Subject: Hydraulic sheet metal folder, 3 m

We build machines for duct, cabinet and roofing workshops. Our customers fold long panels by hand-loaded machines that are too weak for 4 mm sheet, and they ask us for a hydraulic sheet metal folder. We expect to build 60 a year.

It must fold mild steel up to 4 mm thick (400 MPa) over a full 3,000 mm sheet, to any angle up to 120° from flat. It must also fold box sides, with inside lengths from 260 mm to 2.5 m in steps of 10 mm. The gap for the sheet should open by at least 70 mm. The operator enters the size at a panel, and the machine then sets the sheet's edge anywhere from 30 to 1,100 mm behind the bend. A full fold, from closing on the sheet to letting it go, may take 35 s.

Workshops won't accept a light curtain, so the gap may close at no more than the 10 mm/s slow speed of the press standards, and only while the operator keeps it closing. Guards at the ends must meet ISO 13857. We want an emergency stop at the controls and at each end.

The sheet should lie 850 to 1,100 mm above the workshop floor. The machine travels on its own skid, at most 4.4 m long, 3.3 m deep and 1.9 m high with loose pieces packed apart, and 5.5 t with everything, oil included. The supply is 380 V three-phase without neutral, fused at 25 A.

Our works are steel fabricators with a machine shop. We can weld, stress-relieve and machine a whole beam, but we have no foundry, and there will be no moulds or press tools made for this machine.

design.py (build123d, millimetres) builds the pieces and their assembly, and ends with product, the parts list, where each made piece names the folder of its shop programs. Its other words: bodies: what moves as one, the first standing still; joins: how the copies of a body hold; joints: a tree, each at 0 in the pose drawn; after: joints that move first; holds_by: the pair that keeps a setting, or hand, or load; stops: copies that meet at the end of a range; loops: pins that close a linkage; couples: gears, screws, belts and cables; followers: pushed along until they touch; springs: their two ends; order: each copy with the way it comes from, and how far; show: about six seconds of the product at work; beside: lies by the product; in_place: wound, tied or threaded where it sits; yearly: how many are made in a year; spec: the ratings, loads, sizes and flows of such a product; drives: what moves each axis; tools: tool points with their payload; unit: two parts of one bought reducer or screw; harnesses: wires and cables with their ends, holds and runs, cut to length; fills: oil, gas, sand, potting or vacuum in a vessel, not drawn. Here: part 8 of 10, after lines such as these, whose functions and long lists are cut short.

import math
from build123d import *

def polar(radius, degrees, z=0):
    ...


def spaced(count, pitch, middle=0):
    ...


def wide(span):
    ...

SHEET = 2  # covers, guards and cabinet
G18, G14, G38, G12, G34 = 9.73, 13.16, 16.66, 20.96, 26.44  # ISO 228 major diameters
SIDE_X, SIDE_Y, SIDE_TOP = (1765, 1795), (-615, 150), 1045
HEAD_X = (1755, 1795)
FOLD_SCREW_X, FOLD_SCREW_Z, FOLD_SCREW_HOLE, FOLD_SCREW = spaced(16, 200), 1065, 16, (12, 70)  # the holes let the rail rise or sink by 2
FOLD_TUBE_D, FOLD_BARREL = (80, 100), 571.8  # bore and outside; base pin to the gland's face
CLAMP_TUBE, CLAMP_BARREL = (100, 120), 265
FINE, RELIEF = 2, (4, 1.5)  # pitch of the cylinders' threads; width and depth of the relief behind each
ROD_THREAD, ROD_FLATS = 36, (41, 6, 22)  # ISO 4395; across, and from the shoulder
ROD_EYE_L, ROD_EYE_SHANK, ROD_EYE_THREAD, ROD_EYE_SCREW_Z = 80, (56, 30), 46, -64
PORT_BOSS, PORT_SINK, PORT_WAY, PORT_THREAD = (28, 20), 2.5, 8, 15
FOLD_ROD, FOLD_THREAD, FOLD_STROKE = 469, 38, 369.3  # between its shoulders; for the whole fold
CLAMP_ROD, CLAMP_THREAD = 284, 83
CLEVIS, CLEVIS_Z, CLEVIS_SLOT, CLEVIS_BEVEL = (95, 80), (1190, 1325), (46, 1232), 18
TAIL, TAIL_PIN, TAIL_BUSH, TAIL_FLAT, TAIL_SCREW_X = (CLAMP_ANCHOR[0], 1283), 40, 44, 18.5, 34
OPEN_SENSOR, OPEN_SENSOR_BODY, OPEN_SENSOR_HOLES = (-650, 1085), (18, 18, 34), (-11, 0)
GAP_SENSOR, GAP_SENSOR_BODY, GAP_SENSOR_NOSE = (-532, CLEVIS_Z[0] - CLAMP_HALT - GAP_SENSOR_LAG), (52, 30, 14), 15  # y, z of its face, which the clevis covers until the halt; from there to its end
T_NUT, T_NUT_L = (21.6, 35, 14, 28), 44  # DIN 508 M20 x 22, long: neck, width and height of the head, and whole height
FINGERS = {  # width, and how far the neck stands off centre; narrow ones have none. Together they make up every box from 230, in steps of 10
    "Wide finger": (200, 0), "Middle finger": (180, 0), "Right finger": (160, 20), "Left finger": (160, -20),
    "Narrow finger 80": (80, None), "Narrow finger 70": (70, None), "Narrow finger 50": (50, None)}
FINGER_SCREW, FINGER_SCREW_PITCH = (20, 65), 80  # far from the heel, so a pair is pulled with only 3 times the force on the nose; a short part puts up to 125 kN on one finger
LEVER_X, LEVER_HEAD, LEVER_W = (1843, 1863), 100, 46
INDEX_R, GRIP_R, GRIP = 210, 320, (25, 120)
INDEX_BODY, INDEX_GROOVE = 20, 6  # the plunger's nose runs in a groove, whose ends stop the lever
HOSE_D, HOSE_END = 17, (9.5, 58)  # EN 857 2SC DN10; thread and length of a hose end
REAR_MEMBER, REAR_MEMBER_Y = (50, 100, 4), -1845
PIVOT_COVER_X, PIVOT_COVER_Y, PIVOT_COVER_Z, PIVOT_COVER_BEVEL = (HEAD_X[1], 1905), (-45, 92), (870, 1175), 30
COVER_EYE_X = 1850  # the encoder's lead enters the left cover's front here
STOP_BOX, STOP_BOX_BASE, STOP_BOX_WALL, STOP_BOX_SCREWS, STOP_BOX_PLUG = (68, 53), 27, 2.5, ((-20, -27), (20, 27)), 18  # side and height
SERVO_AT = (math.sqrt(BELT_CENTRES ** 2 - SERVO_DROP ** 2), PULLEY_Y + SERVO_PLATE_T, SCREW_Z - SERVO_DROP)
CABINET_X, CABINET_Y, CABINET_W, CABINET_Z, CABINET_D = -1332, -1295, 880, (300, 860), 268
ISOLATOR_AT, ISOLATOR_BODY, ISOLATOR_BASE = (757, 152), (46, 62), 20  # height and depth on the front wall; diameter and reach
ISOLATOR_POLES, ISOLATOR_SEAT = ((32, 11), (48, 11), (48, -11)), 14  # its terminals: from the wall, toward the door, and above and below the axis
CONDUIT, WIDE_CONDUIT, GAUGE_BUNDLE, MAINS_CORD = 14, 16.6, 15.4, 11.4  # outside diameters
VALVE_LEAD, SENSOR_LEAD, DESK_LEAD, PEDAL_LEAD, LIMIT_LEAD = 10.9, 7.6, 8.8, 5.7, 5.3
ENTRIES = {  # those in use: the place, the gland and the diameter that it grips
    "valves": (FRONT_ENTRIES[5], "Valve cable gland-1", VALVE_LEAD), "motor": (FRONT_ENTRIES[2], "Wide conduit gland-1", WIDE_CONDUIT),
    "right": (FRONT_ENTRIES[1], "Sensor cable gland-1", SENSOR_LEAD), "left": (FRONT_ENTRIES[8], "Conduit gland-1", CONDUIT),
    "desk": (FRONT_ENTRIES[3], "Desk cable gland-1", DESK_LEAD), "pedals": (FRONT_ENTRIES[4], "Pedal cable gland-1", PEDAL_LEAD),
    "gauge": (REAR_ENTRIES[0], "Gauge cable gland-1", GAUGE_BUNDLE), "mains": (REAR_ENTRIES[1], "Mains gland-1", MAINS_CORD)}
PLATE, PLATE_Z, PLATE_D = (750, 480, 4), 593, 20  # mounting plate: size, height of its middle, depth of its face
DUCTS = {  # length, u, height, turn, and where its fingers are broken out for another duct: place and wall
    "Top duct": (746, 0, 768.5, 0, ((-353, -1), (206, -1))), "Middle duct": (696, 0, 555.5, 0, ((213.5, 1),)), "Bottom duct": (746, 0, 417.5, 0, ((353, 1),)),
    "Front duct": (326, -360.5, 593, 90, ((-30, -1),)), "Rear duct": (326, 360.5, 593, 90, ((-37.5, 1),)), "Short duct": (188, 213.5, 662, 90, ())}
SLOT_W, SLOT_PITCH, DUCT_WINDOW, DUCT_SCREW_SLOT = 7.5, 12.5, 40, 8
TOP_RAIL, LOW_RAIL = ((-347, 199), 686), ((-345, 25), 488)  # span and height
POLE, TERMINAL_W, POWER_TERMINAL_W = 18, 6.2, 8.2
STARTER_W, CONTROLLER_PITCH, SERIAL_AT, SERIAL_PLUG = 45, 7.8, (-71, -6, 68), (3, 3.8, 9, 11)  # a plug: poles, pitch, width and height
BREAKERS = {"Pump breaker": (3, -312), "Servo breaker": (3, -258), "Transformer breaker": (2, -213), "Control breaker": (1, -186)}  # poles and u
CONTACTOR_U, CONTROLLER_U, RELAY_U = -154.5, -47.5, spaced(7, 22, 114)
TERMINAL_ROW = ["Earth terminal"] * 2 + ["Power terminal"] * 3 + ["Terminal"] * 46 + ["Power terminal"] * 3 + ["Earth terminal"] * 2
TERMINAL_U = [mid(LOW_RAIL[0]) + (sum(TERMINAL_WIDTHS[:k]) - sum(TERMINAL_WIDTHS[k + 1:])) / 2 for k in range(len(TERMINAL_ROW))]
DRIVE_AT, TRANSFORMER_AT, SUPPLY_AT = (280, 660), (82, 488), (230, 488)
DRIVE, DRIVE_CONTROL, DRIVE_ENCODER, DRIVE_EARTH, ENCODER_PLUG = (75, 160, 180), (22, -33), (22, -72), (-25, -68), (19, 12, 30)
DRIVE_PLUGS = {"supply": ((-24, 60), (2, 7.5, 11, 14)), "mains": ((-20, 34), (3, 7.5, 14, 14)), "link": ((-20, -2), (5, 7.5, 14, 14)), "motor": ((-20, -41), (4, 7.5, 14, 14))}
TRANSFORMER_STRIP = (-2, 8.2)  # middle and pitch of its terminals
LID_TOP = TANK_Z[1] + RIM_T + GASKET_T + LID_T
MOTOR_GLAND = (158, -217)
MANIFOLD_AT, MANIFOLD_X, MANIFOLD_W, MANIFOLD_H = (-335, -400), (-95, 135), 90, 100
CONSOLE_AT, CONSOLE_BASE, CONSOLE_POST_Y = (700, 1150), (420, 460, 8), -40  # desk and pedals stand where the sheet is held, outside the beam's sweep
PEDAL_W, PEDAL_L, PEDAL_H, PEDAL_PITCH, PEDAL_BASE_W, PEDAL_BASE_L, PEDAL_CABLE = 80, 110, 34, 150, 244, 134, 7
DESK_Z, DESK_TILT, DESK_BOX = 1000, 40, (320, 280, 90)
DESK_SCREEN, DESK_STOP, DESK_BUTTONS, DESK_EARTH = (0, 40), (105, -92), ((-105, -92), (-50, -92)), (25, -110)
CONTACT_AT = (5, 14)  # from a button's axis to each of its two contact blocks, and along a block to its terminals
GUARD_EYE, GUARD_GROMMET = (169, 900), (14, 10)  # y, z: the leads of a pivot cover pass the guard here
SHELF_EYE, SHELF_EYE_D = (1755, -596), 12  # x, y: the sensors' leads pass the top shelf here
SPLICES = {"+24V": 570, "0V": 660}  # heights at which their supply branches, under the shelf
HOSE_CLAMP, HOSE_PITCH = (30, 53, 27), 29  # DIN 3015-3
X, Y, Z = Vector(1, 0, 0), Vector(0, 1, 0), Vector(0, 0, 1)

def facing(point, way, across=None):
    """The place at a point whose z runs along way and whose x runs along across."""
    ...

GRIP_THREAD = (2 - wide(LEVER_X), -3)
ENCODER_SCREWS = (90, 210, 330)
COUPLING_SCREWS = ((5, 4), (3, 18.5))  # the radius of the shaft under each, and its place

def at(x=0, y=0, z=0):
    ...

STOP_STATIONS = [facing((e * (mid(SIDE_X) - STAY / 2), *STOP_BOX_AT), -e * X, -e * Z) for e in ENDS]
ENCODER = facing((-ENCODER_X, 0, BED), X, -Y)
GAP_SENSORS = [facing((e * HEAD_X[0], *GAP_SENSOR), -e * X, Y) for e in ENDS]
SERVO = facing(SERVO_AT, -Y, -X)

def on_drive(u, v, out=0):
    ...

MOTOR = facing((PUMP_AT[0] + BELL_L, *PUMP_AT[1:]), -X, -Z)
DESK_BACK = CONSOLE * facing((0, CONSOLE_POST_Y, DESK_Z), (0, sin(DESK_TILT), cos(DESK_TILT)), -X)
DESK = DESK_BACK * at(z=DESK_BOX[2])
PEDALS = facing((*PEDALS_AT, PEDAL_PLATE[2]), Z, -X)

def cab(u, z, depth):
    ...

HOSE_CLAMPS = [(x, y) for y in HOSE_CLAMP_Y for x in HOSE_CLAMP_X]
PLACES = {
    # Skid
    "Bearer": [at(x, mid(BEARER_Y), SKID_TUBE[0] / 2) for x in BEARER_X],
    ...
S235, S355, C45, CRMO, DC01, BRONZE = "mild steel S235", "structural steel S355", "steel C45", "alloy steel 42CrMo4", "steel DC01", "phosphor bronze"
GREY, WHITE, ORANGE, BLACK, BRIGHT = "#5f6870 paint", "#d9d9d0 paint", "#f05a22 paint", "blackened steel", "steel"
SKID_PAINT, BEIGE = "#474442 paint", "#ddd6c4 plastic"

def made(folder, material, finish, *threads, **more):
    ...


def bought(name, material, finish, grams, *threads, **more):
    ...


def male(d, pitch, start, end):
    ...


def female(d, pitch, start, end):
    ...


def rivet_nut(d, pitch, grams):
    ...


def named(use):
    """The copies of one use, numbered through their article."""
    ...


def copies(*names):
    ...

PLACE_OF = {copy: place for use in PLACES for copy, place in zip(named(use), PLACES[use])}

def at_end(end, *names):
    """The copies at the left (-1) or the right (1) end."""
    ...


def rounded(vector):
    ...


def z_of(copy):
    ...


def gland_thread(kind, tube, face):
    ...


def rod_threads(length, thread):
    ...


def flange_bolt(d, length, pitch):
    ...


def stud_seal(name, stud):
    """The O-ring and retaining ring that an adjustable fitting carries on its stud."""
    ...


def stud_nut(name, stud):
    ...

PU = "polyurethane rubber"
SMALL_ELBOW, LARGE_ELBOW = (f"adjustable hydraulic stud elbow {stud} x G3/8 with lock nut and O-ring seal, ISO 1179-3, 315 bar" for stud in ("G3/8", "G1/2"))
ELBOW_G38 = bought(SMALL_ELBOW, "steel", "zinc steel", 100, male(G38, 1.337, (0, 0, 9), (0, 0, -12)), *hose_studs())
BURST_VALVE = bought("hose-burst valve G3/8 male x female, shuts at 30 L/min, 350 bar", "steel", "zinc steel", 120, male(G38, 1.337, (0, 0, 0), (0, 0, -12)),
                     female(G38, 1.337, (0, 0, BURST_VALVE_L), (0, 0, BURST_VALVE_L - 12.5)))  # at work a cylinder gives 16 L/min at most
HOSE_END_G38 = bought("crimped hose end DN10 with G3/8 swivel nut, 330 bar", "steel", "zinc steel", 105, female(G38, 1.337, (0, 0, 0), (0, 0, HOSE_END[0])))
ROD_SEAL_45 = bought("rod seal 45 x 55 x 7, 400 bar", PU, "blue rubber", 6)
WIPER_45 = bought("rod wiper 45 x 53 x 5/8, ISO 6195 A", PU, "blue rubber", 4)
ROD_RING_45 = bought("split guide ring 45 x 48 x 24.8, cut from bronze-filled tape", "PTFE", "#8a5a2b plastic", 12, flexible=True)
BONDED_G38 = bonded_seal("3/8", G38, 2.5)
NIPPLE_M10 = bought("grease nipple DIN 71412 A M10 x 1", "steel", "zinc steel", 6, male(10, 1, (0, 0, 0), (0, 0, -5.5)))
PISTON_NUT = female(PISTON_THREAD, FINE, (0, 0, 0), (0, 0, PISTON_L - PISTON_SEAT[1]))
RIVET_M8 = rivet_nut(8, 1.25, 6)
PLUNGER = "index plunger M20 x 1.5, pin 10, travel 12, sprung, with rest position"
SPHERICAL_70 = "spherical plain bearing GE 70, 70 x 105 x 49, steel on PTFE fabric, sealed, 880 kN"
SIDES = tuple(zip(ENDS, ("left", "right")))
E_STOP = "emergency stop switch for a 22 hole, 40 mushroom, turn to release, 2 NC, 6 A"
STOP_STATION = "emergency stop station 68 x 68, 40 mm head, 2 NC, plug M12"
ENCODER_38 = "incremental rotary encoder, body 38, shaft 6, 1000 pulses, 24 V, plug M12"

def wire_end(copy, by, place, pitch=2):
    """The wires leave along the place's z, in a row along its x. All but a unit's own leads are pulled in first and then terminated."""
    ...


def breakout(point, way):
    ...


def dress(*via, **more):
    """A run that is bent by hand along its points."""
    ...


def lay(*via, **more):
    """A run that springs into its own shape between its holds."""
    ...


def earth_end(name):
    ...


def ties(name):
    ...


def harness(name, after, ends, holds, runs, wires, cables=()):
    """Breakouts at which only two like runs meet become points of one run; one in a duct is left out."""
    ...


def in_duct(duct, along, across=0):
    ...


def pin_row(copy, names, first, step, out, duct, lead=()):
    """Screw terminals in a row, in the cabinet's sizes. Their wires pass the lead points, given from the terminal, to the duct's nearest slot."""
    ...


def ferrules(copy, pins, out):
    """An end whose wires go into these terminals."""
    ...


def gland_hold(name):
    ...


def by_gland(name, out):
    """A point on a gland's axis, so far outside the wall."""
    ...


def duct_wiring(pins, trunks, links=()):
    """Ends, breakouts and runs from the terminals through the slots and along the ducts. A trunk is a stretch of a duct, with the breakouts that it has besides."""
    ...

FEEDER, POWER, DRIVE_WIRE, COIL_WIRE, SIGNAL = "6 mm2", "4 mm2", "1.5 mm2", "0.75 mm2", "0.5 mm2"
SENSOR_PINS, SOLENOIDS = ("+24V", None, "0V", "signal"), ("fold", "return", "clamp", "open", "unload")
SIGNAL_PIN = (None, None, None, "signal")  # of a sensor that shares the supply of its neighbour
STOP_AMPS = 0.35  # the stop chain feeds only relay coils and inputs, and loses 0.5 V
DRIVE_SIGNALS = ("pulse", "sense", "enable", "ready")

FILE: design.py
FIELD = {  # what the terminals serve, from the front one on: wire, amps and pins
    "frame": (POWER, 0, ("PE",)), "motor": (POWER, 15, ("PE", "U", "V", "W")),
    **{name: (COIL_WIRE, 1.25, ("coil", "0V")) for name in SOLENOIDS},
    "transmitter": (COIL_WIRE, 0.1, SENSOR_PINS), "encoder": (SIGNAL, 0.1, ("+24V", "A", "0V", "B")),
    "left open": (SIGNAL, 0.1, SENSOR_PINS), "left gap": (SIGNAL, 0.1, SIGNAL_PIN), "left stop": (SIGNAL, STOP_AMPS, ("in", "out")),
    "right open": (SIGNAL, 0.1, SENSOR_PINS), "right gap": (SIGNAL, 0.1, SIGNAL_PIN), "right stop": (SIGNAL, STOP_AMPS, ("in", "out")),
    "home": (SIGNAL, 0.1, SIGNAL_PIN), "screen": (SIGNAL, 0.4, ("+24V", "0V", "A", "B")), "start": (SIGNAL, 0.01, ("+24V", "signal")), "off": (SIGNAL, 0.01, (None, "signal")),
    "desk stop": (SIGNAL, STOP_AMPS, ("in", "out")), "pedals": (COIL_WIRE, 0.02, ("+24V", "clamp", "fold")),
    "rear limit": (SIGNAL, 0.1, SENSOR_PINS), "front limit": (SIGNAL, 0.1, SIGNAL_PIN), "mains": (POWER, 18, ("L1", "L2", "L3", "PE")),
    "cabinet": (POWER, 0, ("PE",)),
}
TERMINAL_COPIES = [f"{kind}-{TERMINAL_ROW[:k + 1].count(kind)}" for k, kind in enumerate(TERMINAL_ROW)]
TERMINALS = dict(zip([f"{end} {pin}" for end, (size, amps, pins) in FIELD.items() for pin in pins if pin],
                     zip(TERMINAL_COPIES, TERMINAL_U), strict=True))
COLOURS = {"PE": "green-yellow", "+24V": "red", "coil": "red", "0V": "blue", **dict.fromkeys(("L1", "L2", "L3", "U", "V", "W"), "black")}
REAR_UNITS = ("rear limit", "front limit")
UP, DOWN, OUT, TOP_Z = (0, 1, 0), (0, -1, 0), (0, 0, 1), TOP_RAIL[1]


def terminal_pins(names, way, duct):
    return {name: pin for name in names for pin in pin_row(TERMINALS[name][0], [name], (TERMINALS[name][1], LOW_RAIL[1] + way[1] * 21.5, PLATE_D + 22), (0, 0, 0), way, duct).values()}


INPUTS = ["encoder A", "encoder B", *[f"{name} signal" for name in ("transmitter", "left open", "left gap", "right open", "right gap", "home", "rear limit", "front limit", "start", "off")], "pedals clamp", "pedals fold"]
RELAYS = [f"K{k + 1}" for k in range(len(RELAY_U))]


def panel_pins():
    """The terminals on the mounting plate whose wires go straight into a duct."""
    def rail_unit(copy, label, u, pitch, half, depth, above, below):
        return {name: pin for names, way, duct in ((above, UP, "Top duct"), (below, DOWN, "Middle duct")) for name, pin in
                pin_row(copy, [n and f"{label} {n}" for n in names], (u - pitch * (len(names) - 1) / 2, TOP_Z + way[1] * half, PLATE_D + depth), (pitch, 0, 0), way, duct).items()}

    def drive_plug(name, pins):
        (u, v), (poles, pitch, width, height) = DRIVE_PLUGS[name]
        aside = -DRIVE[0] / 2 - 8 - u
        return pin_row(f"Drive {name} plug-1", pins, (DRIVE_AT[0] + u, DRIVE_AT[1] + spaced(poles, pitch, v)[-1], PLATE_D + DRIVE[2] + height), (0, -pitch, 0), OUT, "Short duct",
                       [(-5, 0, 22), (aside, 0, 14), (aside, 0, -150)])

    def strip(copy, pins, way, duct):
        e, (middle, pitch) = way[1], TRANSFORMER_STRIP
        return pin_row(copy, pins, (TRANSFORMER_AT[0] + spaced(len(pins), pitch, e * middle)[0], TRANSFORMER_AT[1] + e * 49, PLATE_D + 78), (pitch, 0, 0), way, duct,
                       [(0, e * 13, -6), (0, e * 6, -20), (0, e * 1, -36)])
    pins = terminal_pins(TERMINALS, UP, "Middle duct")
    for k, (name, (poles, u)) in enumerate(BREAKERS.items()):
        pins |= rail_unit(f"{name}-1", f"Q{k + 1}", u, POLE, 42.5, 28, "135"[:poles], "246"[:poles])
    pins |= rail_unit("Contactor-1", "KM", CONTACTOR_U, 9, 38.5, 40, ("1", "3", "5", "A1", "A2"), ())
    pins |= rail_unit("Overload relay-1", "FR", CONTACTOR_U, 9, 92, 28, (), ("2", "4", "6", "95", "96"))
    pins |= rail_unit("Controller-1", "PLC", CONTROLLER_U, CONTROLLER_PITCH, 45, 35, (None, None, "COM", "safe", *INPUTS, "ready", None),
                      ("L", "N", "PE", "pulse", "sense", "enable", None, "0V", *RELAYS, *[None] * 5))
    pins |= pin_row("Serial plug-1", ("PLC screen A", "PLC screen B"), (CONTROLLER_U + SERIAL_AT[0] - SERIAL_PLUG[1], TOP_Z + SERIAL_AT[1], PLATE_D + SERIAL_AT[2] + SERIAL_PLUG[3]),
                    (SERIAL_PLUG[1], 0, 0), OUT, "Top duct", [(0, 8, 15), (0, 45, 6), (0, 62, -12), (0, 65, -40)])
    for copy, label, u in zip(copies("Relay socket"), RELAYS, RELAY_U):
        pins |= rail_unit(copy, label, u, 11, 37, 16, ("11", "14"), ("A1", "A2"))
    pins |= strip("Primary terminals-1", (None, None, "T L2", None, "T L3"), UP, "Middle duct") | strip("Secondary terminals-1", ("T N", None, None, "T L"), DOWN, "Bottom duct")
    pins |= pin_row("Transformer-1", ("T PE",), (TRANSFORMER_AT[0] - 39, TRANSFORMER_AT[1] + 27, PLATE_D + 25), (0, 0, 0), UP, "Middle duct")
    pins |= pin_row("Power supply-1", ("G L", "G N", "G PE", "G 0V", "G 0V drive", "G +24V", "G +24V drive"), (SUPPLY_AT[0] + 79.5, SUPPLY_AT[1] - 38.5, PLATE_D + 12), (0, 9.5, 0), (1, 0, 0), "Rear duct")
    pins |= drive_plug("supply", ("D +24V", "D 0V")) | drive_plug("mains", ("D L1", "D L2", "D L3"))
    return pins | pin_row("Servo drive-1", ("D PE",), (DRIVE_AT[0] + DRIVE_EARTH[0] - 5, DRIVE_AT[1] + DRIVE_EARTH[1], PLATE_D + DRIVE[2] + 3), (0, 0, 0), (-1, 0, 0), "Short duct",
                          [(-17, 0, -6), (-17, 0, -140)])


def panel_circuits():
    """Net, wire, amps, and the terminals that it links in turn. Power is black, the 220 V of the controls red, and 24 V blue."""
    power = [link for k, (phase, line) in enumerate(zip("UVW", ("L1", "L2", "L3"))) for top, foot in [(2 * k + 1, 2 * k + 2)] for link in (
        (line, FEEDER, 18, f"mains {line}", f"QS {top}"), (f"{line} on", FEEDER, 18, f"QS {foot}", f"Q1 {top}"), (f"{line} on", POWER, 3, f"Q1 {top}", f"Q2 {top}"),
        (f"{line} pump", FEEDER, 15, f"Q1 {foot}", f"KM {top}"), (phase, FEEDER, 15, f"FR {foot}", f"motor {phase}"), (f"{line} drive", DRIVE_WIRE, 2.2, f"Q2 {foot}", f"D {line}"))]
    control = [("L2 drive", DRIVE_WIRE, 0.4, "Q2 4", "Q3 1"), ("L3 drive", DRIVE_WIRE, 0.4, "Q2 6", "Q3 3"), ("L2 control", COIL_WIRE, 0.4, "Q3 2", "T L2"), ("L3 control", COIL_WIRE, 0.4, "Q3 4", "T L3"),
               ("220 L", COIL_WIRE, 0.7, "T L", "Q4 1"), ("control L", COIL_WIRE, 0.7, "G L", "Q4 2", "PLC L", "K1 11"), ("control N", COIL_WIRE, 0.7, "T N", "G N", "PLC N", "KM A2"),
               ("pump on", COIL_WIRE, 0.1, "K1 14", "FR 95"), ("pump coil", COIL_WIRE, 0.1, "FR 96", "KM A1")]
    earth = [("PE", DRIVE_WIRE, 0, "T PE", "cabinet PE", "G PE", "D PE"), ("PE", COIL_WIRE, 0, "PLC PE", "motor PE"), ("PE", POWER, 0, "mains PE", "frame PE"),
             ("control N>PE", DRIVE_WIRE, 0, "T N", "T PE"), ("0V>PE", COIL_WIRE, 0, "PLC COM", "motor PE")]  # so an earth fault in the controls trips their supply
    low = [("+24V", COIL_WIRE, 1.5, "G +24V", *[name for name in TERMINALS if name.endswith("+24V") or name == "left stop in"][::-1]),
           ("0V", COIL_WIRE, 4, "G 0V", *[name for name in TERMINALS if name.endswith("0V")][::-1], "PLC 0V", "PLC COM"),
           ("+24V", SIGNAL, 0.5, "D common", "G +24V drive", "D +24V"), ("0V", SIGNAL, 0.5, "D STO 0V", "G 0V drive", "D 0V"),  # the controller's outputs sink from the drive's common
           ("stop 1", SIGNAL, STOP_AMPS, "left stop out", "right stop in"), ("stop 2", SIGNAL, STOP_AMPS, "right stop out", "desk stop in"),
           ("safe", SIGNAL, STOP_AMPS, "D STO 1", "PLC safe", "desk stop out", *[f"{k} A1" for k in RELAYS], "D STO 2"),
           ("+24V", COIL_WIRE, 2.5, "G +24V", "K7 11"), ("valve supply", COIL_WIRE, 2.5, "K7 14", *[f"{k} 11" for k in RELAYS[5:0:-1]]),
           *[(k, SIGNAL, 0.05, f"PLC {k}", f"{k} A2") for k in RELAYS], *[(f"{name} coil", COIL_WIRE, 1.25, f"{k} 14", f"{name} coil") for k, name in zip(RELAYS[1:], SOLENOIDS)],
           *[(name, SIGNAL, 0.02, f"PLC {name}", f"D {name}") for name in DRIVE_SIGNALS],
           *[(name, SIGNAL, 0.02, name, f"PLC {name}") for name in (*INPUTS, "screen A", "screen B")]]
    return [(net, f"{size} {colour}", *rest) for links, colour in ((power, "black"), (control, "red"), (earth, COLOURS["PE"]), (low, "blue")) for net, size, *rest in links]


def panel_harness():
    """The wires between the isolator and the units on the mounting plate."""
    side, short = DUCTS["Rear duct"][1], DUCTS["Short duct"][1]
    foot, tee, top = (DUCTS[f"{name} duct"][2] - DUCTS["Front duct"][2] for name in ("Bottom", "Middle", "Top"))
    wires = [(net, a, b, wire, amps) for net, wire, amps, *chain in panel_circuits() for a, b in zip(chain, chain[1:])]
    ends, holds, runs, homes = duct_wiring(panel_pins(), [
        ("Top duct", (-side, 30), {"front top": -side}), ("Top duct", (30, short), {"short top": short}),
        ("Middle duct", (-side, side), {"front tee": -side, "short tee": short, "rear tee": side}), ("Front duct", (tee, top), {"front tee": tee, "front top": top}),
        ("Short duct", (-side, side), {"short tee": -side, "short top": side}), ("Bottom duct", (0, side), {"rear foot": side - 6}),
        ("Rear duct", (-side, side), {"rear foot": foot, "rear tee": tee})], [{a, b} for net, a, b, wire, amps in wires])
    # The isolator's wires hang in a loop and enter the top duct at its end
    height, depth = ISOLATOR_AT
    for name, way, poles in (("isolator line", UP, "135"), ("isolator load", DOWN, "246")):
        pins = {f"QS {pole}": cab(deck - CABINET_W / 2, height + way[1] * ISOLATOR_SEAT, depth + aside) for pole, (deck, aside) in zip(poles, ISOLATOR_POLES)}
        ends[name] = ferrules("Isolator body-1", pins, Z * way[1])
        homes |= {pin: f"{name}.{pin}" for pin in pins}
    holds["isolator"] = breakout(cab(-402, 700, 128), -Z)
    runs += [dress("isolator line", cab(-397, 802, 146), cab(-397, 803, 122), cab(-397, 770, 110), cab(-400, 730, 116), "isolator"), dress("isolator load", cab(-399, 720, 148), "isolator"),
             dress("isolator", cab(-405, 672, 108), cab(-408, 656, 72), cab(-410, 675, 42), cab(-412, 725, 40), cab(-402, 762, 45), in_duct("Top duct", -side - 18), "front top", cover="ties")]
    # The drive's control lead
    u, z, slot = DRIVE_AT[0] + DRIVE_CONTROL[0], DRIVE_AT[1] + DRIVE_CONTROL[1], 2 * SLOT_PITCH
    ends["drive control"] = wire_end("Servo drive-1", "D-sub 25", on_drive(*DRIVE_CONTROL, 6) * facing((0, 0, 0), Z, Y))
    homes |= {f"D {name}": f"drive control.{k + 1}" for k, name in enumerate(("common", *DRIVE_SIGNALS, "STO 1", "STO 2", "STO 0V"))}
    runs.append(dress("drive control", cab(u + 6, z, 260), cab(u + 26, z, 262), cab(u + 35, z - 4, 235), cab(u + 32, z - 9, 70), in_duct("Rear duct", slot, 19), in_duct("Rear duct", slot, 7),
                      in_duct("Rear duct", slot - 20), "rear tee", cover="sleeve"))
    return harness("Panel", named("Plate bolt")[0], ends, holds, runs, [[net, homes[a], homes[b], wire, amps] for net, a, b, wire, amps in wires])


def field_start(units, way_out):
    """The terminals of these units, and the bottom duct up to the way out."""
    return duct_wiring(terminal_pins([name for name in TERMINALS if name.rsplit(" ", 1)[0] in units], DOWN, "Bottom duct"), [("Bottom duct", (-CABINET_W / 2, CABINET_W / 2), way_out)])


def field_net(end, pin):
    return pin if pin in COLOURS and pin != "coil" else f"{end} {pin}"


def field_wires(units, homes):
    return [[field_net(end, pin), homes[f"{end} {pin}"], f"{end}.{k + 1}", f"{size} {COLOURS.get(pin, 'white')}", amps * (pin != "PE")]
            for end, (size, amps, pins) in FIELD.items() for k, pin in enumerate(pins) if end in units and pin]


def cable(kind, d, start, end, cores, amps):
    return {"kind": kind, "d": d, "from": start, "to": end, "cores": [[net, str(k + 1), str(k + 1), colour, amps * (net != "PE")] for k, (net, colour) in enumerate(cores)]}


MULTICORES = {"valves": "14x0.75 black cable", "right": "8x0.5 black cable", "desk": "10x0.5 white screened cable", "pedals": "3x0.75 white cable"}  # by their entries


def stripped(point, way):
    """Where a cable's jacket ends."""
    return {"by": "strip", **breakout(point, way)}


def front_start(units, *entries):
    """The terminals of these units, and the way of their wires to these glands in the cabinet's front wall."""
    half, low = CABINET_W / 2, DUCTS["Bottom duct"][2]
    ends, holds, runs, homes = field_start(units, {"front exit": 55 - half})
    for name in entries:
        wall, z, depth = ENTRIES[name][0]
        holds[f"{name} gland"] = gland_hold(name)
        if name in MULTICORES:
            ends[f"{name} cable"] = stripped(by_gland(name, -20), -Y)
            runs += [dress("front exit", cab(44 - half, (low + z) / 2 + 6, (depth + 45) / 2), cab(50 - half, z + 12, 0.85 * depth + 7), f"{name} cable"), lay(f"{name} cable", 29, f"{name} gland")]
        else:
            runs.append(dress("front exit", cab(44 - half, (low + z) / 2, (depth + 45) / 2), cab(34 - half, z + 6, 0.9 * depth + 4), f"{name} gland"))
    return ends, holds, runs, homes


def out_of(name):
    return f"{name} gland", by_gland(name, 45)


def multicore(name, wires):
    """These wires as the cores of an entry's cable: what stands out of its jacket at both ends, and the cable."""
    tails, cores = [], []
    for core, (net, start, end, wire, amps) in enumerate(wires, 1):
        tails += [[net, a, b, wire, amps] for a, b in ((start, f"{name} cable.{core}"), (f"{name}.{core}", end)) if a != b]
        cores.append([net, str(core), str(core), wire.split()[-1], amps])
    return tails, {"kind": MULTICORES[name], "d": ENTRIES[name][2], "from": f"{name} cable", "to": name, "cores": cores}


def power_harness():
    """From the terminals to the pump's motor and the valves."""
    on_manifold = (*SOLENOIDS, "transmitter")
    ends, holds, runs, homes = front_start(("motor", *on_manifold), "valves", "motor")
    ends["valves"] = stripped((-470, -574, 600), X + Z)
    ends["motor"] = wire_end("Motor housing-1", "screw", MOTOR * facing((0, *MOTOR_GLAND), -Z, X), 4)
    ends["transmitter"] = wire_end("Transmitter-1", "M12 4", PLACES["Transmitter"][0] * at(z=52))
    ends |= {name: wire_end(copy, "screw", place * at(59, 0, 83.5), 3) for name, copy, place in
             zip(SOLENOIDS, copies("Directional solenoid", "Unloading solenoid"), PLACES["Directional solenoid"] + PLACES["Unloading solenoid"])}
    holds |= {"valve foot": breakout((-430, -572, 640), X + Z), "rear valves": breakout((-372, -505, 930), Y), "front valves": breakout((-372, -390, 945), Y)}
    runs += [dress(*out_of("motor"), (-1412, -765, 333), (-1355, -700, 322), (-1290, -645, 268), (-1235, -628, 245), *ties("motor")[:-1], (490, -630, 252), (548, -622, 310), ties("motor")[-1],
                   (560, -637, 540), (558, -632, 620), (535, -590, 695), (485, -557, 718), "motor", cover="conduit 12"),
             lay("valves gland", 440, (-1355, -760, 368), (-1338, -680, 360), (-1290, -600, 315), (-1225, -577, 283), "valves tie 1", 372, "valves tie 2",
                 460, (-705, -575, 300), (-665, -575, 380), (-655, -575, 520), (-625, -575, 574), "valves tie 3", 102, "valves"), dress("valves", "valve foot", cover="sleeve"),
             dress("valve foot", (-385, -590, 640), (-345, -580, 612), "transmitter", cover="sleeve"), dress("valve foot", (-385, -560, 720), (-375, -550, 885), "rear valves", cover="sleeve"),
             dress("rear valves", "front valves", cover="sleeve"),
             *[dress("rear valves" if ends[name]["at"][1] < MANIFOLD_AT[1] else "front valves", (ends[name]["at"][0], ends[name]["at"][1] - 4, max(ends[name]["at"][2] + 34, 880)), name, cover="sleeve") for name in SOLENOIDS]]
    tails, lead = multicore("valves", field_wires(on_manifold, homes))
    return harness("Power unit", "Cabinet bolt-1", ends, holds, runs, field_wires(("motor",), homes) + tails, [lead])


def spliced(wires, side, *sensors):
    """The supply of an end's open sensor runs to two splices, and from them to it and to these other sensors."""
    pins = {net: SENSOR_PINS.index(net) + 1 for net in SPLICES}
    moved = {f"{side} open.{pin}": f"{side} {net} splice.1" for net, pin in pins.items()}
    branches = [[net, f"{side} {net} splice.1", f"{sensor}.{pin}", f"{SIGNAL} {COLOURS[net]}", 0.03] for net, pin in pins.items() for sensor in (f"{side} open", *sensors)]
    return [[net, start, moved.get(end, end), *rest] for net, start, end, *rest in wires] + branches


def frame_harness():
    """From the terminals to the sensors and stop stations at both ends of the frame."""
    near, far = ("frame", "encoder", "left open", "left gap", "left stop"), ("right open", "right gap", "right stop", "home")
    ends, holds, runs, homes = front_start(near + far, "right", "left")
    ends["right"] = stripped((1365, -576, 310), X)
    ends["frame"] = earth_end("frame")
    ends["home"] = wire_end(*copies("Home sensor"), "lead", PLACES["Home sensor"][0] * facing((0, 0, -60), -Z), 1)
    ends["encoder"] = wire_end("Encoder housing-1", "M12 4", ENCODER * facing((0, 33, -20), Y))
    runs += [dress(*out_of("left"), (-1470, -770, 364), (-1518, -705, 348), (-1575, -645, 324), (-1610, -612, 312), *ties("left shelf"), "left corner", cover="conduit 10"),
             lay("right gland", 380, (-1386, -775, 322), (-1365, -730, 296), (-1330, -668, 245), (-1275, -632, 217), *[item for tie in ties("right") for item in (483, tie)][1:],
                 240, (1265, -625, 228), (1305, -590, 295), "right"),
             dress("right", (1400, -572, 310), *ties("right shelf"), (1650, -568, 306), "right corner", cover="sleeve"),
             dress("right eye", (1757, -590, 965), (1757, -555, 997), *ties("home"), (1745, -215, 1000), (1700, -188, 1000), (1660, -175, 1000), "home", cover="sleeve"),
             dress("left guard", (-1768, 169, 885), (-SIDE_X[1], *GUARD_EYE), (-1825, 167, GUARD_EYE[1]), *[(-COVER_EYE_X, y, GUARD_EYE[1]) for y in (135, PIVOT_COVER_Y[1], 55)],
                   (-COVER_EYE_X, 12, 918), (-COVER_EYE_X, -6, 975), "encoder", cover="sleeve"),
             dress("left corner", (-1727, -545, 306), (-1716, -526, 302), "frame")]
    for k, (e, side) in enumerate(SIDES):
        eye = (e * SHELF_EYE[0], SHELF_EYE[1])
        holds |= {f"{side} corner": breakout((e * 1722, -560, 308), e * X + Y), f"{side} eye": breakout((*eye, 890), Z), f"{side} guard": breakout((e * 1772, 170, 840), Z)}
        ends[f"{side} open"] = wire_end(f"Open sensor-{k + 1}", "M8 4", facing((e * (HEAD_X[0] - 9), OPEN_SENSOR[0], OPEN_SENSOR[1] - 17), -Z, Y))
        ends[f"{side} gap"] = wire_end(f"Gap sensor-{k + 1}", "M8 4", GAP_SENSORS[k] * facing((GAP_SENSOR_BODY[0] - GAP_SENSOR_NOSE, 0, GAP_SENSOR_BODY[2] / 2), X, Y))
        ends |= {f"{side} {net} splice": {"by": "splice", **breakout((*eye, z), Z)} for net, z in SPLICES.items()}
        ends[f"{side} stop"] = wire_end(f"Stop station base-{k + 1}", "M12 4", STOP_STATIONS[k] * facing((0, STOP_BOX[0] / 2 + STOP_BOX_PLUG, STOP_BOX_BASE / 2), Y))
        (low, high), (plus, minus) = ties(f"{side} open"), (f"{side} {net} splice" for net in SPLICES)
        runs += [dress(f"{side} corner", (e * 1750, -585, 345), low, plus, cover="sleeve"), dress(plus, minus, cover="sleeve"), dress(minus, high, (*eye, 810), f"{side} eye", cover="sleeve"),
                 dress(f"{side} eye", (e * 1748, -575, 1010), *ties(f"{side} gap"), (e * 1748, -425, 1118), (e * 1748, -432, 1152), f"{side} gap", cover="sleeve"),
                 dress(f"{side} eye", (e * 1748, -645, 1010), f"{side} open", cover="sleeve"),
                 dress(f"{side} corner", (e * 1742, -500, 306), (e * 1742, -400, 306), *ties(f"{side} cover")[:2], (e * 1752, 140, 332), (e * 1762, 172, 372), (e * 1781, 171, 440),
                       *ties(f"{side} cover")[2:], f"{side} guard", cover="sleeve"),
                 dress(f"{side} guard", (e * 1776, 195, 900), (e * 1780, 232, 975), *ties(f"{side} stop"), (e * 1770, 605, 975), (e * 1758, 645, 955), f"{side} stop", cover="sleeve")]
    tails, lead = multicore("right", field_wires(far, homes))
    wires = spliced(field_wires(near, homes), "left", "left gap") + spliced(tails, "right", "right gap", "home")
    return harness("Frame", "Coupling screw-1", ends, holds, runs, wires, [lead])


def console_harness():
    """Two white cables over the floor: a screened one to the desk, and one to the pedals."""
    desk_units, half, post = ("screen", "start", "off", "desk stop"), CABINET_W / 2, Vector(*CONSOLE_AT) + Y * CONSOLE_POST_Y
    ends, holds, runs, homes = front_start((*desk_units, "pedals"), "desk", "pedals")

    def floor_way(shift):
        """Over the skid, round its left end and along the front."""
        return [(x + shift * dx, y + shift * dy, z) for x, y, z, dx, dy in (
            (-1530, -735, 322, 0, -1), (-1602, -725, 308, 0, -1), (-1676, -720, 266, 0, -1), (-1755, -720, 193, 0, -1), (-1828, -715, 112, 0, -1), (-1900, -680, 55, 0, -1), (-1985, -565, 8, -1, -1),
            (-2165, -377, 5, -1, -1), (-2315, -315, 5, -1, -2), (-2460, -180, 5, -4, -3), (-2520, 100, 5, -5, 0), (-2400, 350, 5, -3, 4), (-2100, 430, 5, 0, 5), (-1200, 430, 5, 0, 5),
            (-400, 430, 5, 0, 5))]

    ends |= {name: earth_end(name) for name in ("cable earth", "desk earth")}
    ends["desk"] = stripped(post + Z * (DESK_Z - 50), Z)
    ends["screen"] = wire_end("Screen-1", "ferrule", DESK * facing((0, 10, -39), -Z, X), 5)
    ends["pedals"] = wire_end("Foot switch-1", "screw", PEDALS * facing((0, PEDAL_L / 2 + 38, 10), Y, X), 3)
    holds["desk fan"] = breakout((DESK_BACK * at(0, -6, 12)).position, Plane(DESK).z_dir)
    for name, copy, (u, v) in zip(desk_units[1:], copies("Button contacts", "Stop button contacts"), (*DESK_BUTTONS, DESK_STOP)):
        ends[name] = wire_end(copy, "ferrule", DESK * facing((u + CONTACT_AT[0], v, -47), -Z, Y), 2 * CONTACT_AT[1])  # both terminals of one contact block
        runs.append(dress("desk fan", *[(DESK_BACK * at(*p)).position for p in ((u / 2, -45, 14), (u + CONTACT_AT[0], v + 12, 10))], name))
    runs += [dress("front exit", cab(41 - half, 424, 36), cab(39 - half, 445, 12), "cable earth"),
             lay("desk gland", 5585, by_gland("desk", 55), *floor_way(0), (350, 450, 5), (640, 620, 5), (700, 850, 12), *ties("desk"), 1070, *[post + p for p in ((0, -23, 37), (0, -4, 80), (0, 0, 500))], "desk"),
             dress("desk", "desk fan"), dress("desk fan", "screen"), dress("desk fan", *[(DESK_BACK * at(*p)).position for p in ((12, -45, 30), (DESK_EARTH[0], -62, 80))], "desk earth"),
             lay("pedals gland", 4670, by_gland("pedals", 45), *floor_way(10), (-160, 530, 5), "pedals")]
    desk_tails, desk_lead = multicore("desk", [*field_wires(desk_units, homes), ["PE", "cable earth.1", "desk earth.1", f"{SIGNAL} {COLOURS['PE']}", 0]])
    pedal_tails, pedal_lead = multicore("pedals", field_wires(("pedals",), homes))
    return harness("Console", "Coupling screw-1", ends, holds, runs, [*desk_tails, *pedal_tails, ["+24V", "start.1", "off.1", f"{SIGNAL} red", 0.01]], [desk_lead, pedal_lead])

def rear_harness():
    """From the terminals and the drive to the back gauge."""
    half = CABINET_W / 2
    ends, holds, runs, homes = field_start(REAR_UNITS, {"rear exit": half - 55})
    ends |= {name: wire_end(f"Limit sensor-{k + 1}", "lead", PLACES["Limit sensor"][k] * facing((0, 0, -60), -Z), 1) for k, name in enumerate(("rear limit", "front limit"))}
    ends |= {name: wire_end("Servo housing-1", "lead", SERVO * facing((0, 52, z), Y, X), 1.5) for name, z in (("servo power", -55), ("servo encoder", -80))}
    socket, (poles, pitch, width, height) = DRIVE_PLUGS["motor"]
    ends["drive power"] = wire_end("Drive motor plug-1", "ferrule", on_drive(*socket, height) * facing((0, 0, 0), Z, -Y), pitch)
    ends["drive encoder"] = wire_end("Drive encoder plug-1", "solder", on_drive(*DRIVE_ENCODER, ENCODER_PLUG[2]), 1.5)
    ends |= {f"{name} cable": stripped(cab(398, z, 62), Z) for name, z in zip(REAR_UNITS, (372, 396))}
    holds |= {"limits": breakout((806, -1800, 850), -Y), "servo": breakout((SERVO_AT[0], -1710, 825), -Y), "gauge": breakout((20, REAR_MEMBER_Y, 958), -X),
              "gauge gland": gland_hold("gauge"), "drive": breakout(cab(392, 572, 222), Z)}
    runs += [dress("front limit", (810, -304, 866), (830, -385, 872), *ties("front limit"), (830, -1680, 850), "limits"), dress("rear limit", (809, -1749, 852), "limits"),
             dress("limits", (785, -1842, 862), (690, -1845, 955), *ties("limits"), "gauge", cover="ties"),
             lay("servo power", 115, "servo"), lay("servo encoder", 140, "servo"),
             lay("servo", 300, (145, -1790, 842), (120, -1838, 895), (75, -1846, 945), "gauge", cover="spiral"),
             lay("gauge", 180, "gauge tie 1", 505, "gauge tie 2", 505, "gauge tie 3", 265, (-1235, -1846, 950), (-1280, -1850, 890), "gauge tie 4", 285, "gauge tie 5",
                 345, (-1285, -1838, 425), (-1308, -1812, 362), (-1365, -1812, 333), (-1408, -1792, 326), "gauge gland", cover="spiral"),
             dress("gauge gland", cab(400, 330, 80), "rear limit cable"), dress("rear limit cable", "front limit cable"), dress("front limit cable", "rear exit"),
             lay("gauge gland", 240, cab(385, 345, 92), cab(395, 400, 130), "drive tie 1", 130, cab(418, 535, 185), "drive"),
             lay("drive", 210, cab(345, 602, 272), cab(285, 612, 272), "drive power"), lay("drive", 160, cab(358, 590, 262), cab(320, 590, 268), "drive encoder")]
    wires, leads = [], []
    for name in REAR_UNITS:  # each sensor comes with its cable; both are fed from the rear one's terminals
        cores = [(field_net(name, pin), COLOURS.get(pin, "white"), f"{name if pin == 'signal' else REAR_UNITS[0]} {pin}") for pin in SENSOR_PINS if pin]
        wires += [[net, homes[terminal], f"{name} cable.{k}", f"{SIGNAL} {colour}", 0.1] for k, (net, colour, terminal) in enumerate(cores, 1)]
        leads.append(cable("3x0.5 cable", LIMIT_LEAD, f"{name} cable", name, [core[:2] for core in cores], 0.1))
    return harness("Rear", "Cabinet bolt-1", ends, holds, runs, wires, [
        *leads,
        cable("4x0.75 screened cable", 6.9, "drive power", "servo power", zip(("servo U", "servo V", "servo W", "PE"), ("blue", "brown", "black", "green-yellow")), 3.1),
        cable("4x0.25 screened cable", 5.3, "drive encoder", "servo encoder", zip(("+5V", "data +", "5V return", "data -"), ("brown", "white", "blue", "black")), 0.2)])


def mains_harness():
    """The cord, through its gland to the terminals."""
    half = CABINET_W / 2
    ends, holds, runs, homes = field_start(("mains",), {"rear exit": half - 55})
    ends["mains"] = stripped(by_gland("mains", -40), Y)
    ends["supply"] = {"by": "open", "at": [-2100, -1620, 7], "out": [1, 0.5, 0]}
    holds["gland"] = gland_hold("mains")
    runs += [dress("rear exit", cab(398, 396, 52), cab(360, 372, 70), cab(350, 342, 100), cab(372, 327, 118), "mains"),
             lay("mains", 49, "gland", 955, (-1485, -1808, 324), (-1560, -1808, 312), (-1640, -1790, 270), (-1725, -1660, 165), (-1820, -1575, 122), (-1900, -1535, 45), (-1980, -1548, 7), "supply")]
    return harness("Mains", "Cabinet bolt-1", ends, holds, runs, field_wires(("mains",), homes),
                   [cable("4x4 black cable", MAINS_CORD, "supply", "mains", zip(FIELD["mains"][2], ("brown", "black", "grey", "green-yellow")), FIELD["mains"][1])])


def earth_harness():
    """From the last earth terminal to the cabinet's shell, and over the hinge to its door."""
    ends, holds, runs, homes = field_start(("cabinet",), {"rear exit": CABINET_W / 2 - 55})
    ends |= {name: earth_end(name) for name in ("cabinet", "door")}
    runs += [dress("rear exit", cab(399, 424, 36), cab(401, 445, 12), "cabinet"),
             dress("rear exit", cab(412, 412, 52), cab(430, 390, 110), cab(431, 372, 200), *ties("door")), lay(*ties("door"), 255, cab(385, 440, 240), "door")]
    return harness("Earth", "Cabinet bolt-1", ends, holds, runs, [["PE", homes["cabinet PE"], f"{name}.1", f"{POWER} flex {COLOURS['PE']}", 0] for name in ("cabinet", "door")])


def hose_tail(copy):
    return PLACE_OF[copy] * at(z=HOSE_END[1])


def hose(name, start, end, *via):
    """start and end: the piece that it serves, and its hose end there. via: lengths, points and the clamps' bores."""
    ends = {key: {"on": on, "drawn": copy, "by": "fitting", "at": rounded(hose_tail(copy).position), "out": rounded(z_of(copy))} for key, (on, copy) in (("start", start), ("end", end))}
    bores = {f"clamp {k + 1}{letter}": {"by": f"Hose clamp-{k + 1}", "at": [x, y + v, LID_TOP + HOSE_CLAMP[2] / 2], "along": [1, 0, 0]}
             for k, (x, y) in enumerate(HOSE_CLAMPS) for letter, v in zip("ab", spaced(2, HOSE_PITCH))}
    return {"name": name, "after": "Tank bolt-2", "ends": ends, "holds": {key: bore for key, bore in bores.items() if key in via}, "runs": [["start", *via, "end"]],
            "cables": [{"kind": "hydraulic hose DN10", "d": HOSE_D, "from": "start", "to": "end"}]}


def cylinder_hose(e, kind, port, *via):
    """port: 0 for the base of a cylinder, 1 for its rod side."""
    tee, (side,) = 2 * (kind == "Clamping") + port, [side for other, side in SIDES if other == e]
    return hose(f"{side.capitalize()} {kind.lower()} {('base', 'rod')[port]} hose", (f"{kind} tee-{port + 1}", copies("Tee hose end")[2 * tee + (e > 0)]),
                (at_end(e, f"{kind} barrel")[0], at_end(e, f"{kind} hose end")[port]), *via)


HOSES = [hose("Pressure hose", *zip(("Pump housing-1", "Manifold-1"), copies("Pressure hose end")), 750, [-80, -645, 845], [-205, -580, 940], [-210, -425, 865]),
         cylinder_hose(-1, "Folding", 0, 1230), cylinder_hose(-1, "Folding", 1, 1485, [-1000, -340, 560], [-1560, -400, 540], [-1680, -340, 620]),
         cylinder_hose(-1, "Clamping", 0, 1285, [-700, -480, 600]), cylinder_hose(-1, "Clamping", 1, 1320, [-700, -330, 600], [-1050, -380, 690], [-1400, -410, 880]),
         cylinder_hose(1, "Folding", 0, 405, "clamp 1a", 580, "clamp 2a", 1080), cylinder_hose(1, "Folding", 1, 400, "clamp 3b", 580, "clamp 4b", 1340, [1560, -400, 540], [1680, -340, 620]),
         cylinder_hose(1, "Clamping", 0, 375, "clamp 1b", 580, "clamp 2b", 1080), cylinder_hose(1, "Clamping", 1, 375, "clamp 3a", 580, "clamp 4a", 1130, [1050, -380, 690], [1400, -410, 880])]


product = {
    "name": "Hydraulic swing-beam sheet folder 3200",
    "yearly": 60,
    "pieces": {
        # Skid
        "Bearer": made("bearer", S235, SKID_PAINT),
        "Middle bearer": made("middle_bearer", S235, SKID_PAINT),
        "Runner": made("runner", S235, SKID_PAINT),
        "Table runner": made("table_runner", S235, GREY),
        "Skid bolt": {"bought": "ISO4017 M12x40"},
        "Skid boss": made("skid_boss", S235, SKID_PAINT),
        # Frame
        "Side plate": made("side_plate", S355, GREY),
        "Left head plate": made("left_head_plate", S355, GREY),
        "Right head plate": made("right_head_plate", S355, GREY),
        "Foot pad": made("foot_pad", S235, GREY),
        "Web": made("web", S355, GREY),
        "Pivot post": made("pivot_post", S355, GREY),
        "Top shelf": made("top_shelf", S355, GREY),
        "Bottom shelf": made("bottom_shelf", S355, GREY),
        "Panel strip": made("panel_strip", S235, GREY),
        "Tie": made("tie", S235, GREY),
        "Tie nut": rivet_nut(10, 1.5, 9),
        "Anchor boss": made("anchor_boss", S355, GREY),
        "Front plate": made("front_plate", S355, GREY),
        "Deck": made("deck", S355, GREY),
        "Brace": made("brace", S355, GREY),
        "Lower rib": made("lower_rib", S355, BRIGHT),
        "Gauge seat": made("gauge_seat", S235, GREY),
        "Seat gusset": made("seat_gusset", S235, GREY),
        "Lower rail": made("lower_rail", CRMO, BRIGHT),
        "Lower rail screw": {"bought": "ISO4762 M12x50", "finish": BLACK},
        "Anchor pin": made("anchor_pin", CRMO, BRIGHT),
        "Grease nipple": NIPPLE_M10,
        "Keeper": made("keeper", S235, BLACK),
        "Keeper screw": {"bought": "ISO4762 M8x20"},  # at the filter with thread sealant
        "Stand panel": made("stand_panel", DC01, WHITE),
        # Folding beam
        "Folding plate": made("folding_plate", S355, WHITE),
        "Folding tube": made("folding_tube", S355, WHITE),
        "Crowning ledge": made("crowning_ledge", S355, WHITE),
        "Crowning screw": {"bought": "ISO4017 M12x50", "finish": BLACK},
        "Crowning nut": {"bought": "ISO4032 M12", "finish": BLACK},
        "Folding arm": made("folding_arm", S355, WHITE),
        "Arm spacer": made("arm_spacer", S355, WHITE),
        "Folding rail": made("folding_rail", CRMO, BRIGHT),
        "Folding rail screw, thread lock": flange_bolt(*FOLD_SCREW, 1.75),
        "Pivot bush": made("pivot_bush", BRONZE, "bronze"),
        "Pivot shims": bought("pack of shim rings 70 x 90, 3 thick, steel, DIN 988", "steel", BRIGHT, 59),
        "Pivot pin": made("pivot_pin", C45, BRIGHT),
        "Pivot set screw": {"bought": "ISO4026 M12x35", "finish": BLACK},  # with thread lock
        "Crank pin": made("crank_pin", C45, BRIGHT),
        "Crank set screw": {"bought": "ISO4026 M10x25", "finish": BLACK},  # with thread lock
        # Folding cylinders
        "Folding cap": made("folding_cap", S355, GREY),
        "Base eye": made("base_eye", S355, GREY),
        "Folding barrel": made("folding_barrel", S355, GREY, gland_thread(female, FOLD_TUBE_D, FOLD_BARREL)),
        "Port boss": made("port_boss", S355, GREY, female(G38, 1.337, (0, 0, PORT_BOSS[1]), (0, 0, PORT_BOSS[1] - 12.5))),
        "Port seal": BONDED_G38,
        "Burst valve": BURST_VALVE,
        "Fitting seal": stud_seal(SMALL_ELBOW, G38),
        "Cylinder elbow": ELBOW_G38,
        "Cylinder elbow nut": stud_nut(SMALL_ELBOW, G38),
        "Hose end": HOSE_END_G38,
        "Eye bush": made("eye_bush", BRONZE, "bronze"),
        "Folding gland": made("folding_gland", "ductile iron", GREY, gland_thread(male, FOLD_TUBE_D, 0)),
        "Folding gland ring": {"bought": "ORING 74x4"},
        "Folding back-up ring": bought("split back-up ring 73.6 x 80 x 1.5", "PTFE", "white plastic", 2.5, flexible=True),
        "Rod seal": ROD_SEAL_45,
        "Rod wiper": WIPER_45,
        "Rod guide ring": ROD_RING_45,
        "Folding piston": made("folding_piston", "ductile iron", BRIGHT, PISTON_NUT),
        "Folding piston seal": bought("double-acting piston seal 80 x 64.5 x 6.3, ISO 7425-1, 400 bar", PU, "blue rubber", 12),
        "Folding piston guide ring": bought("split guide ring 77 x 80 x 9.5, cut from bronze-filled tape", "PTFE", "#8a5a2b plastic", 8, flexible=True),
        "Piston O-ring": {"bought": "ORING 31x3"},
        "Folding rod": made("folding_rod", C45, "chrome", *rod_threads(FOLD_ROD, FOLD_THREAD)),
        "Piston screw": {"bought": "ISO4026 M6x8", "finish": BLACK},  # with thread lock
        "Rod eye": made("rod_eye", C45, BLACK, female(ROD_THREAD, FINE, (0, -ROD_EYE_L, 0), (0, FOLD_THREAD + 3 - ROD_EYE_L, 0))),
        "Rod eye screw": {"bought": "ISO4026 M6x10", "finish": BLACK},  # with thread lock
        # Clamping cylinders
        "Clamping cap": made("clamping_cap", S355, GREY),
        "Clamping barrel": made("clamping_barrel", S355, GREY, gland_thread(female, CLAMP_TUBE, CLAMP_BARREL)),
        "Clamping gland": made("clamping_gland", "ductile iron", GREY, gland_thread(male, CLAMP_TUBE, 0)),
        "Clamping gland ring": {"bought": "ORING 94x4"},
        "Clamping back-up ring": bought("split back-up ring 93.6 x 100 x 1.5", "PTFE", "white plastic", 3.1, flexible=True),
        "Clamping piston": made("clamping_piston", "ductile iron", BRIGHT, PISTON_NUT),
        "Clamping piston seal": bought("double-acting piston seal 100 x 84.5 x 6.3, ISO 7425-1, 400 bar", PU, "blue rubber", 15),
        "Clamping piston guide ring": bought("split guide ring 97 x 100 x 9.5, cut from bronze-filled tape", "PTFE", "#8a5a2b plastic", 10, flexible=True),
        "Clamping rod": made("clamping_rod", C45, "chrome", *rod_threads(CLAMP_ROD, CLAMP_THREAD)),
        "Clamp spring": bought("compression spring 72 x 10, 11 turns, ground ends, free length 240, 43 N/mm", "spring steel", "black paint", 1300),
        "Spring seat": made("spring_seat", C45, BLACK),
        "Sensor flag": made("sensor_flag", S235, "zinc steel"),
        "Rod lock nut": {"bought": "ISO4035 M36x2"},
        "Clevis": made("clevis", C45, GREY, female(ROD_THREAD, FINE, (0, 0, CLEVIS_Z[0] - TAIL[1]), (0, 0, CLEVIS_SLOT[1] - TAIL[1]))),
        "Tail pin": made("tail_pin", CRMO, BRIGHT),
        "Tail set screw": {"bought": "ISO4026 M8x20", "finish": BLACK},  # with thread lock
        "Open sensor": bought("inductive block sensor 18 x 18 x 34, 5 mm, PNP 24 V, socket M8", "PBT", "#e0a030 plastic", 45),
        "Gap sensor": bought("flat inductive sensor 52 x 30 x 14, flush, 10 mm, PNP 24 V, socket M8", "PBT", "black plastic", 60),
        "Open sensor screw": {"bought": "ISO7045 M3x25"},
        # Clamping beam
        "Sloping plate": made("sloping_plate", S355, WHITE),
        "Seat bar": made("seat_bar", S355, GREY),
        "Crest plate": made("crest_plate", S355, WHITE),
        "Back plate": made("back_plate", S355, WHITE),
        "Belly plate": made("belly_plate", S355, GREY),
        "Belly end": made("belly_end", S355, GREY),
        "Clamping rib": made("clamping_rib", S355, GREY),
        "Left cheek": made("left_cheek", S355, GREY),
        "Right cheek": made("right_cheek", S355, GREY),
        "Cheek boss": made("cheek_boss", S355, GREY),
        "Beam bearing": bought(SPHERICAL_70, "bearing steel", "ground steel", 760),
        "Beam bearing ball": bought(SPHERICAL_70, "bearing steel", "chrome", 830),
        "Pivot sleeve": made("pivot_sleeve", C45, BLACK),
        "Tail bush": bought("wrapped bush 40 x 44 x 40, steel lined with bronze, grease pockets, ISO 3547, 150 MPa", "steel", "bronze", 84),
        **{kind: made(kind.lower().replace(" ", "_"), CRMO, BLACK) for kind in FINGERS},
        "Finger nut": bought("T-slot nut DIN 508 M20 x 22, long form 44, class 10", "alloy steel", BLACK, 205, female(FINGER_SCREW[0], 2.5, (0, 0, 0), (0, 0, T_NUT[3]))),
        "Finger screw": {"bought": "ISO4762 M20x65 12.9", "finish": BLACK},  # tightened to 650 N m
        # Nose setting
        "Journal bush": bought("wrapped bush 85 x 90 x 40, steel lined with PTFE, ISO 3547, 140 MPa", "steel", "grey steel", 205),
        "Spigot bush": bought("wrapped bush 55 x 60 x 40, steel lined with PTFE, ISO 3547, 140 MPa", "steel", "grey steel", 135),
        "Eccentric": made("eccentric", CRMO, BLACK),
        "Eccentric cap": made("eccentric_cap", C45, GREY),
        "Eccentric cap screw": {"bought": "ISO4762 M6x20", "finish": BLACK},
        "Quadrant": made("quadrant", S235, BLACK),
        "Quadrant screw": {"bought": "ISO4762 M10x30", "finish": BLACK},  # at the pump with thread lock
        "Lever": made("lever", S235, BLACK, female(12, 1.75, (GRIP_R, 0, 0), (GRIP_R, 0, wide(LEVER_X)))),
        "Collar": made("collar", C45, BLACK),
        "Collar screw": {"bought": "ISO4762 M12x35", "finish": BLACK},  # with thread lock
        "Grip": made("grip", "free-cutting steel 11SMnPb30", BLACK, male(12, 1.75, *[(0, 0, z) for z in GRIP_THREAD])),  # with thread lock
        "Plunger body": bought(PLUNGER, "steel", BLACK, 130, male(INDEX_BODY, 1.5, (0, 0, 0), (0, 0, -40))),
        "Plunger pin": bought(PLUNGER, "steel, with a plastic knob", "black plastic", 90),
        # Table
        "Left leg": made("left_leg", S235, GREY),
        "Right leg": made("right_leg", S235, GREY),
        "Post": made("post", S235, GREY),
        "Leg plate": made("leg_plate", S235, GREY),
        "Leg cap": made("leg_cap", S235, GREY),
        "Levelling foot": bought("levelling foot M16 x 90, steel base 105 with two holes, 2000 kg", "steel", "zinc steel", 1000, male(16, 2, (0, 0, 34), (0, 0, 120))),
        "Foot nut": {"bought": "ISO4032 M16"},
        "Rear member": made("rear_member", S235, GREY),
        "Panel tab": made("panel_tab", S235, GREY),
        "Edge tube": made("edge_tube", S235, GREY),
        "Low rail": made("low_rail", S235, GREY),
        "Inner rail": made("inner_rail", S235, GREY),
        "Inner rail plug": bought("tube end plug for tube 50 x 50 x 3", "LDPE", "black plastic", 10),
        "Cross rail": made("cross_rail", S235, GREY),
        "Rail end": made("rail_end", S235, GREY),
        "Rail end bolt": {"bought": "ISO4017 M10x30"},
        "Cabinet pad": made("cabinet_pad", S235, GREY),
        "Slat": made("slat", S235, GREY),
        "Slat screw": {"bought": "ISO4762 M8x25"},
        "Rivet nut": RIVET_M8,
        # Covers and guards
        "Rear panel": made("rear_panel", DC01, WHITE),
        "Stiffener": made("stiffener", S235, WHITE),
        "Rear panel screw": {"bought": "ISO7380 M8x10", "finish": BLACK},
        "Leg screw": {"bought": "ISO7380 M8x20", "finish": BLACK},
        "Left side cover": made("left_side_cover", DC01, WHITE),
        "Right side cover": made("right_side_cover", DC01, WHITE),
        "Cover stud": {"bought": "STUD M6x15", "finish": WHITE},
        "Hexagon nut": {"bought": "ISO4032 M6"},
        "Guard": made("guard", DC01, ORANGE),
        "Guard screw": {"bought": "ISO4762 M8x16", "finish": BLACK},
        "Guard stay": made("guard_stay", S235, ORANGE),
        "Stay screw": {"bought": "ISO4762 M8x35", "finish": BLACK},
        "Pivot cover": made("pivot_cover", DC01, WHITE),
        "Pivot cover back": made("pivot_cover_back", DC01, WHITE),
        "Left pivot cover front": made("left_pivot_cover_front", DC01, WHITE),
        "Right pivot cover front": made("right_pivot_cover_front", DC01, WHITE),
        "Pivot cover screw": {"bought": "ISO7380 M6x12"},
        "Pivot cover grommet": bought("rubber grommet, hole 25, sheet 2", "rubber", "black rubber", 2),
        "Stop plate": made("stop_plate", S235, ORANGE),
        "Stop station base": bought(STOP_STATION, "abs", "grey plastic", 85),
        "Stop station lid": bought(STOP_STATION, "abs", "yellow plastic", 54),
        "Stop station head": bought(STOP_STATION, "PA6", "red plastic", 14),
        "Stop button body": bought(E_STOP, "PA6", "yellow plastic", 14, male(22, 1.5, (0, 0, 0), (0, 0, -13))),
        "Stop button head": bought(E_STOP, "PA6", "red plastic", 14),
        "Stop button contacts": bought(E_STOP, "PA6", "grey plastic", 32, female(22, 1.5, (0, 0, -SHEET), (0, 0, -13))),
        "Encoder bracket": made("encoder_bracket", DC01, "zinc steel"),
        "Encoder housing": bought(ENCODER_38, "aluminium", "aluminium", 80, *[female(3, 0.5, polar(15, a), polar(15, a, -5)) for a in ENCODER_SCREWS]),
        "Encoder shaft": bought(ENCODER_38, "stainless steel", "steel", 11),
        "Encoder screw": {"bought": "ISO7045 M3x6"},
        "Encoder coupling": bought("bellows shaft coupling 20 x 22, bores 10 and 6, two M3, end float 0.7 each way", "aluminium", "aluminium", 14, *[female(3, 0.5, (r, 0, z), (10, 0, z)) for r, z in COUPLING_SCREWS]),
        "Coupling screw": {"bought": "ISO4026 M3x5", "finish": BLACK},  # with thread lock
        # Back gauge
        "Guide beam": made("guide_beam", S235, GREY),
        "Screw beam": made("screw_beam", S235, GREY),
        "Guide pad": made("guide_pad", S235, GREY),
        "Fixed pad": made("fixed_pad", S235, GREY),
        "Free pad": made("free_pad", S235, GREY),
        "Guide beam plug": bought("tube end plug for tube 70 x 50 x 5", "LDPE", "black plastic", 16),
        "Screw beam plug": bought("tube end plug for tube 100 x 40 x 5", "LDPE", "black plastic", 18),
        "Beam foot": made("beam_foot", S235, GREY),
        "Beam foot screw": {"bought": "ISO4762 M10x25"},
        "Hanger": made("hanger", S235, GREY),
        "Hanger screw": {"bought": "ISO4762 M8x30"},
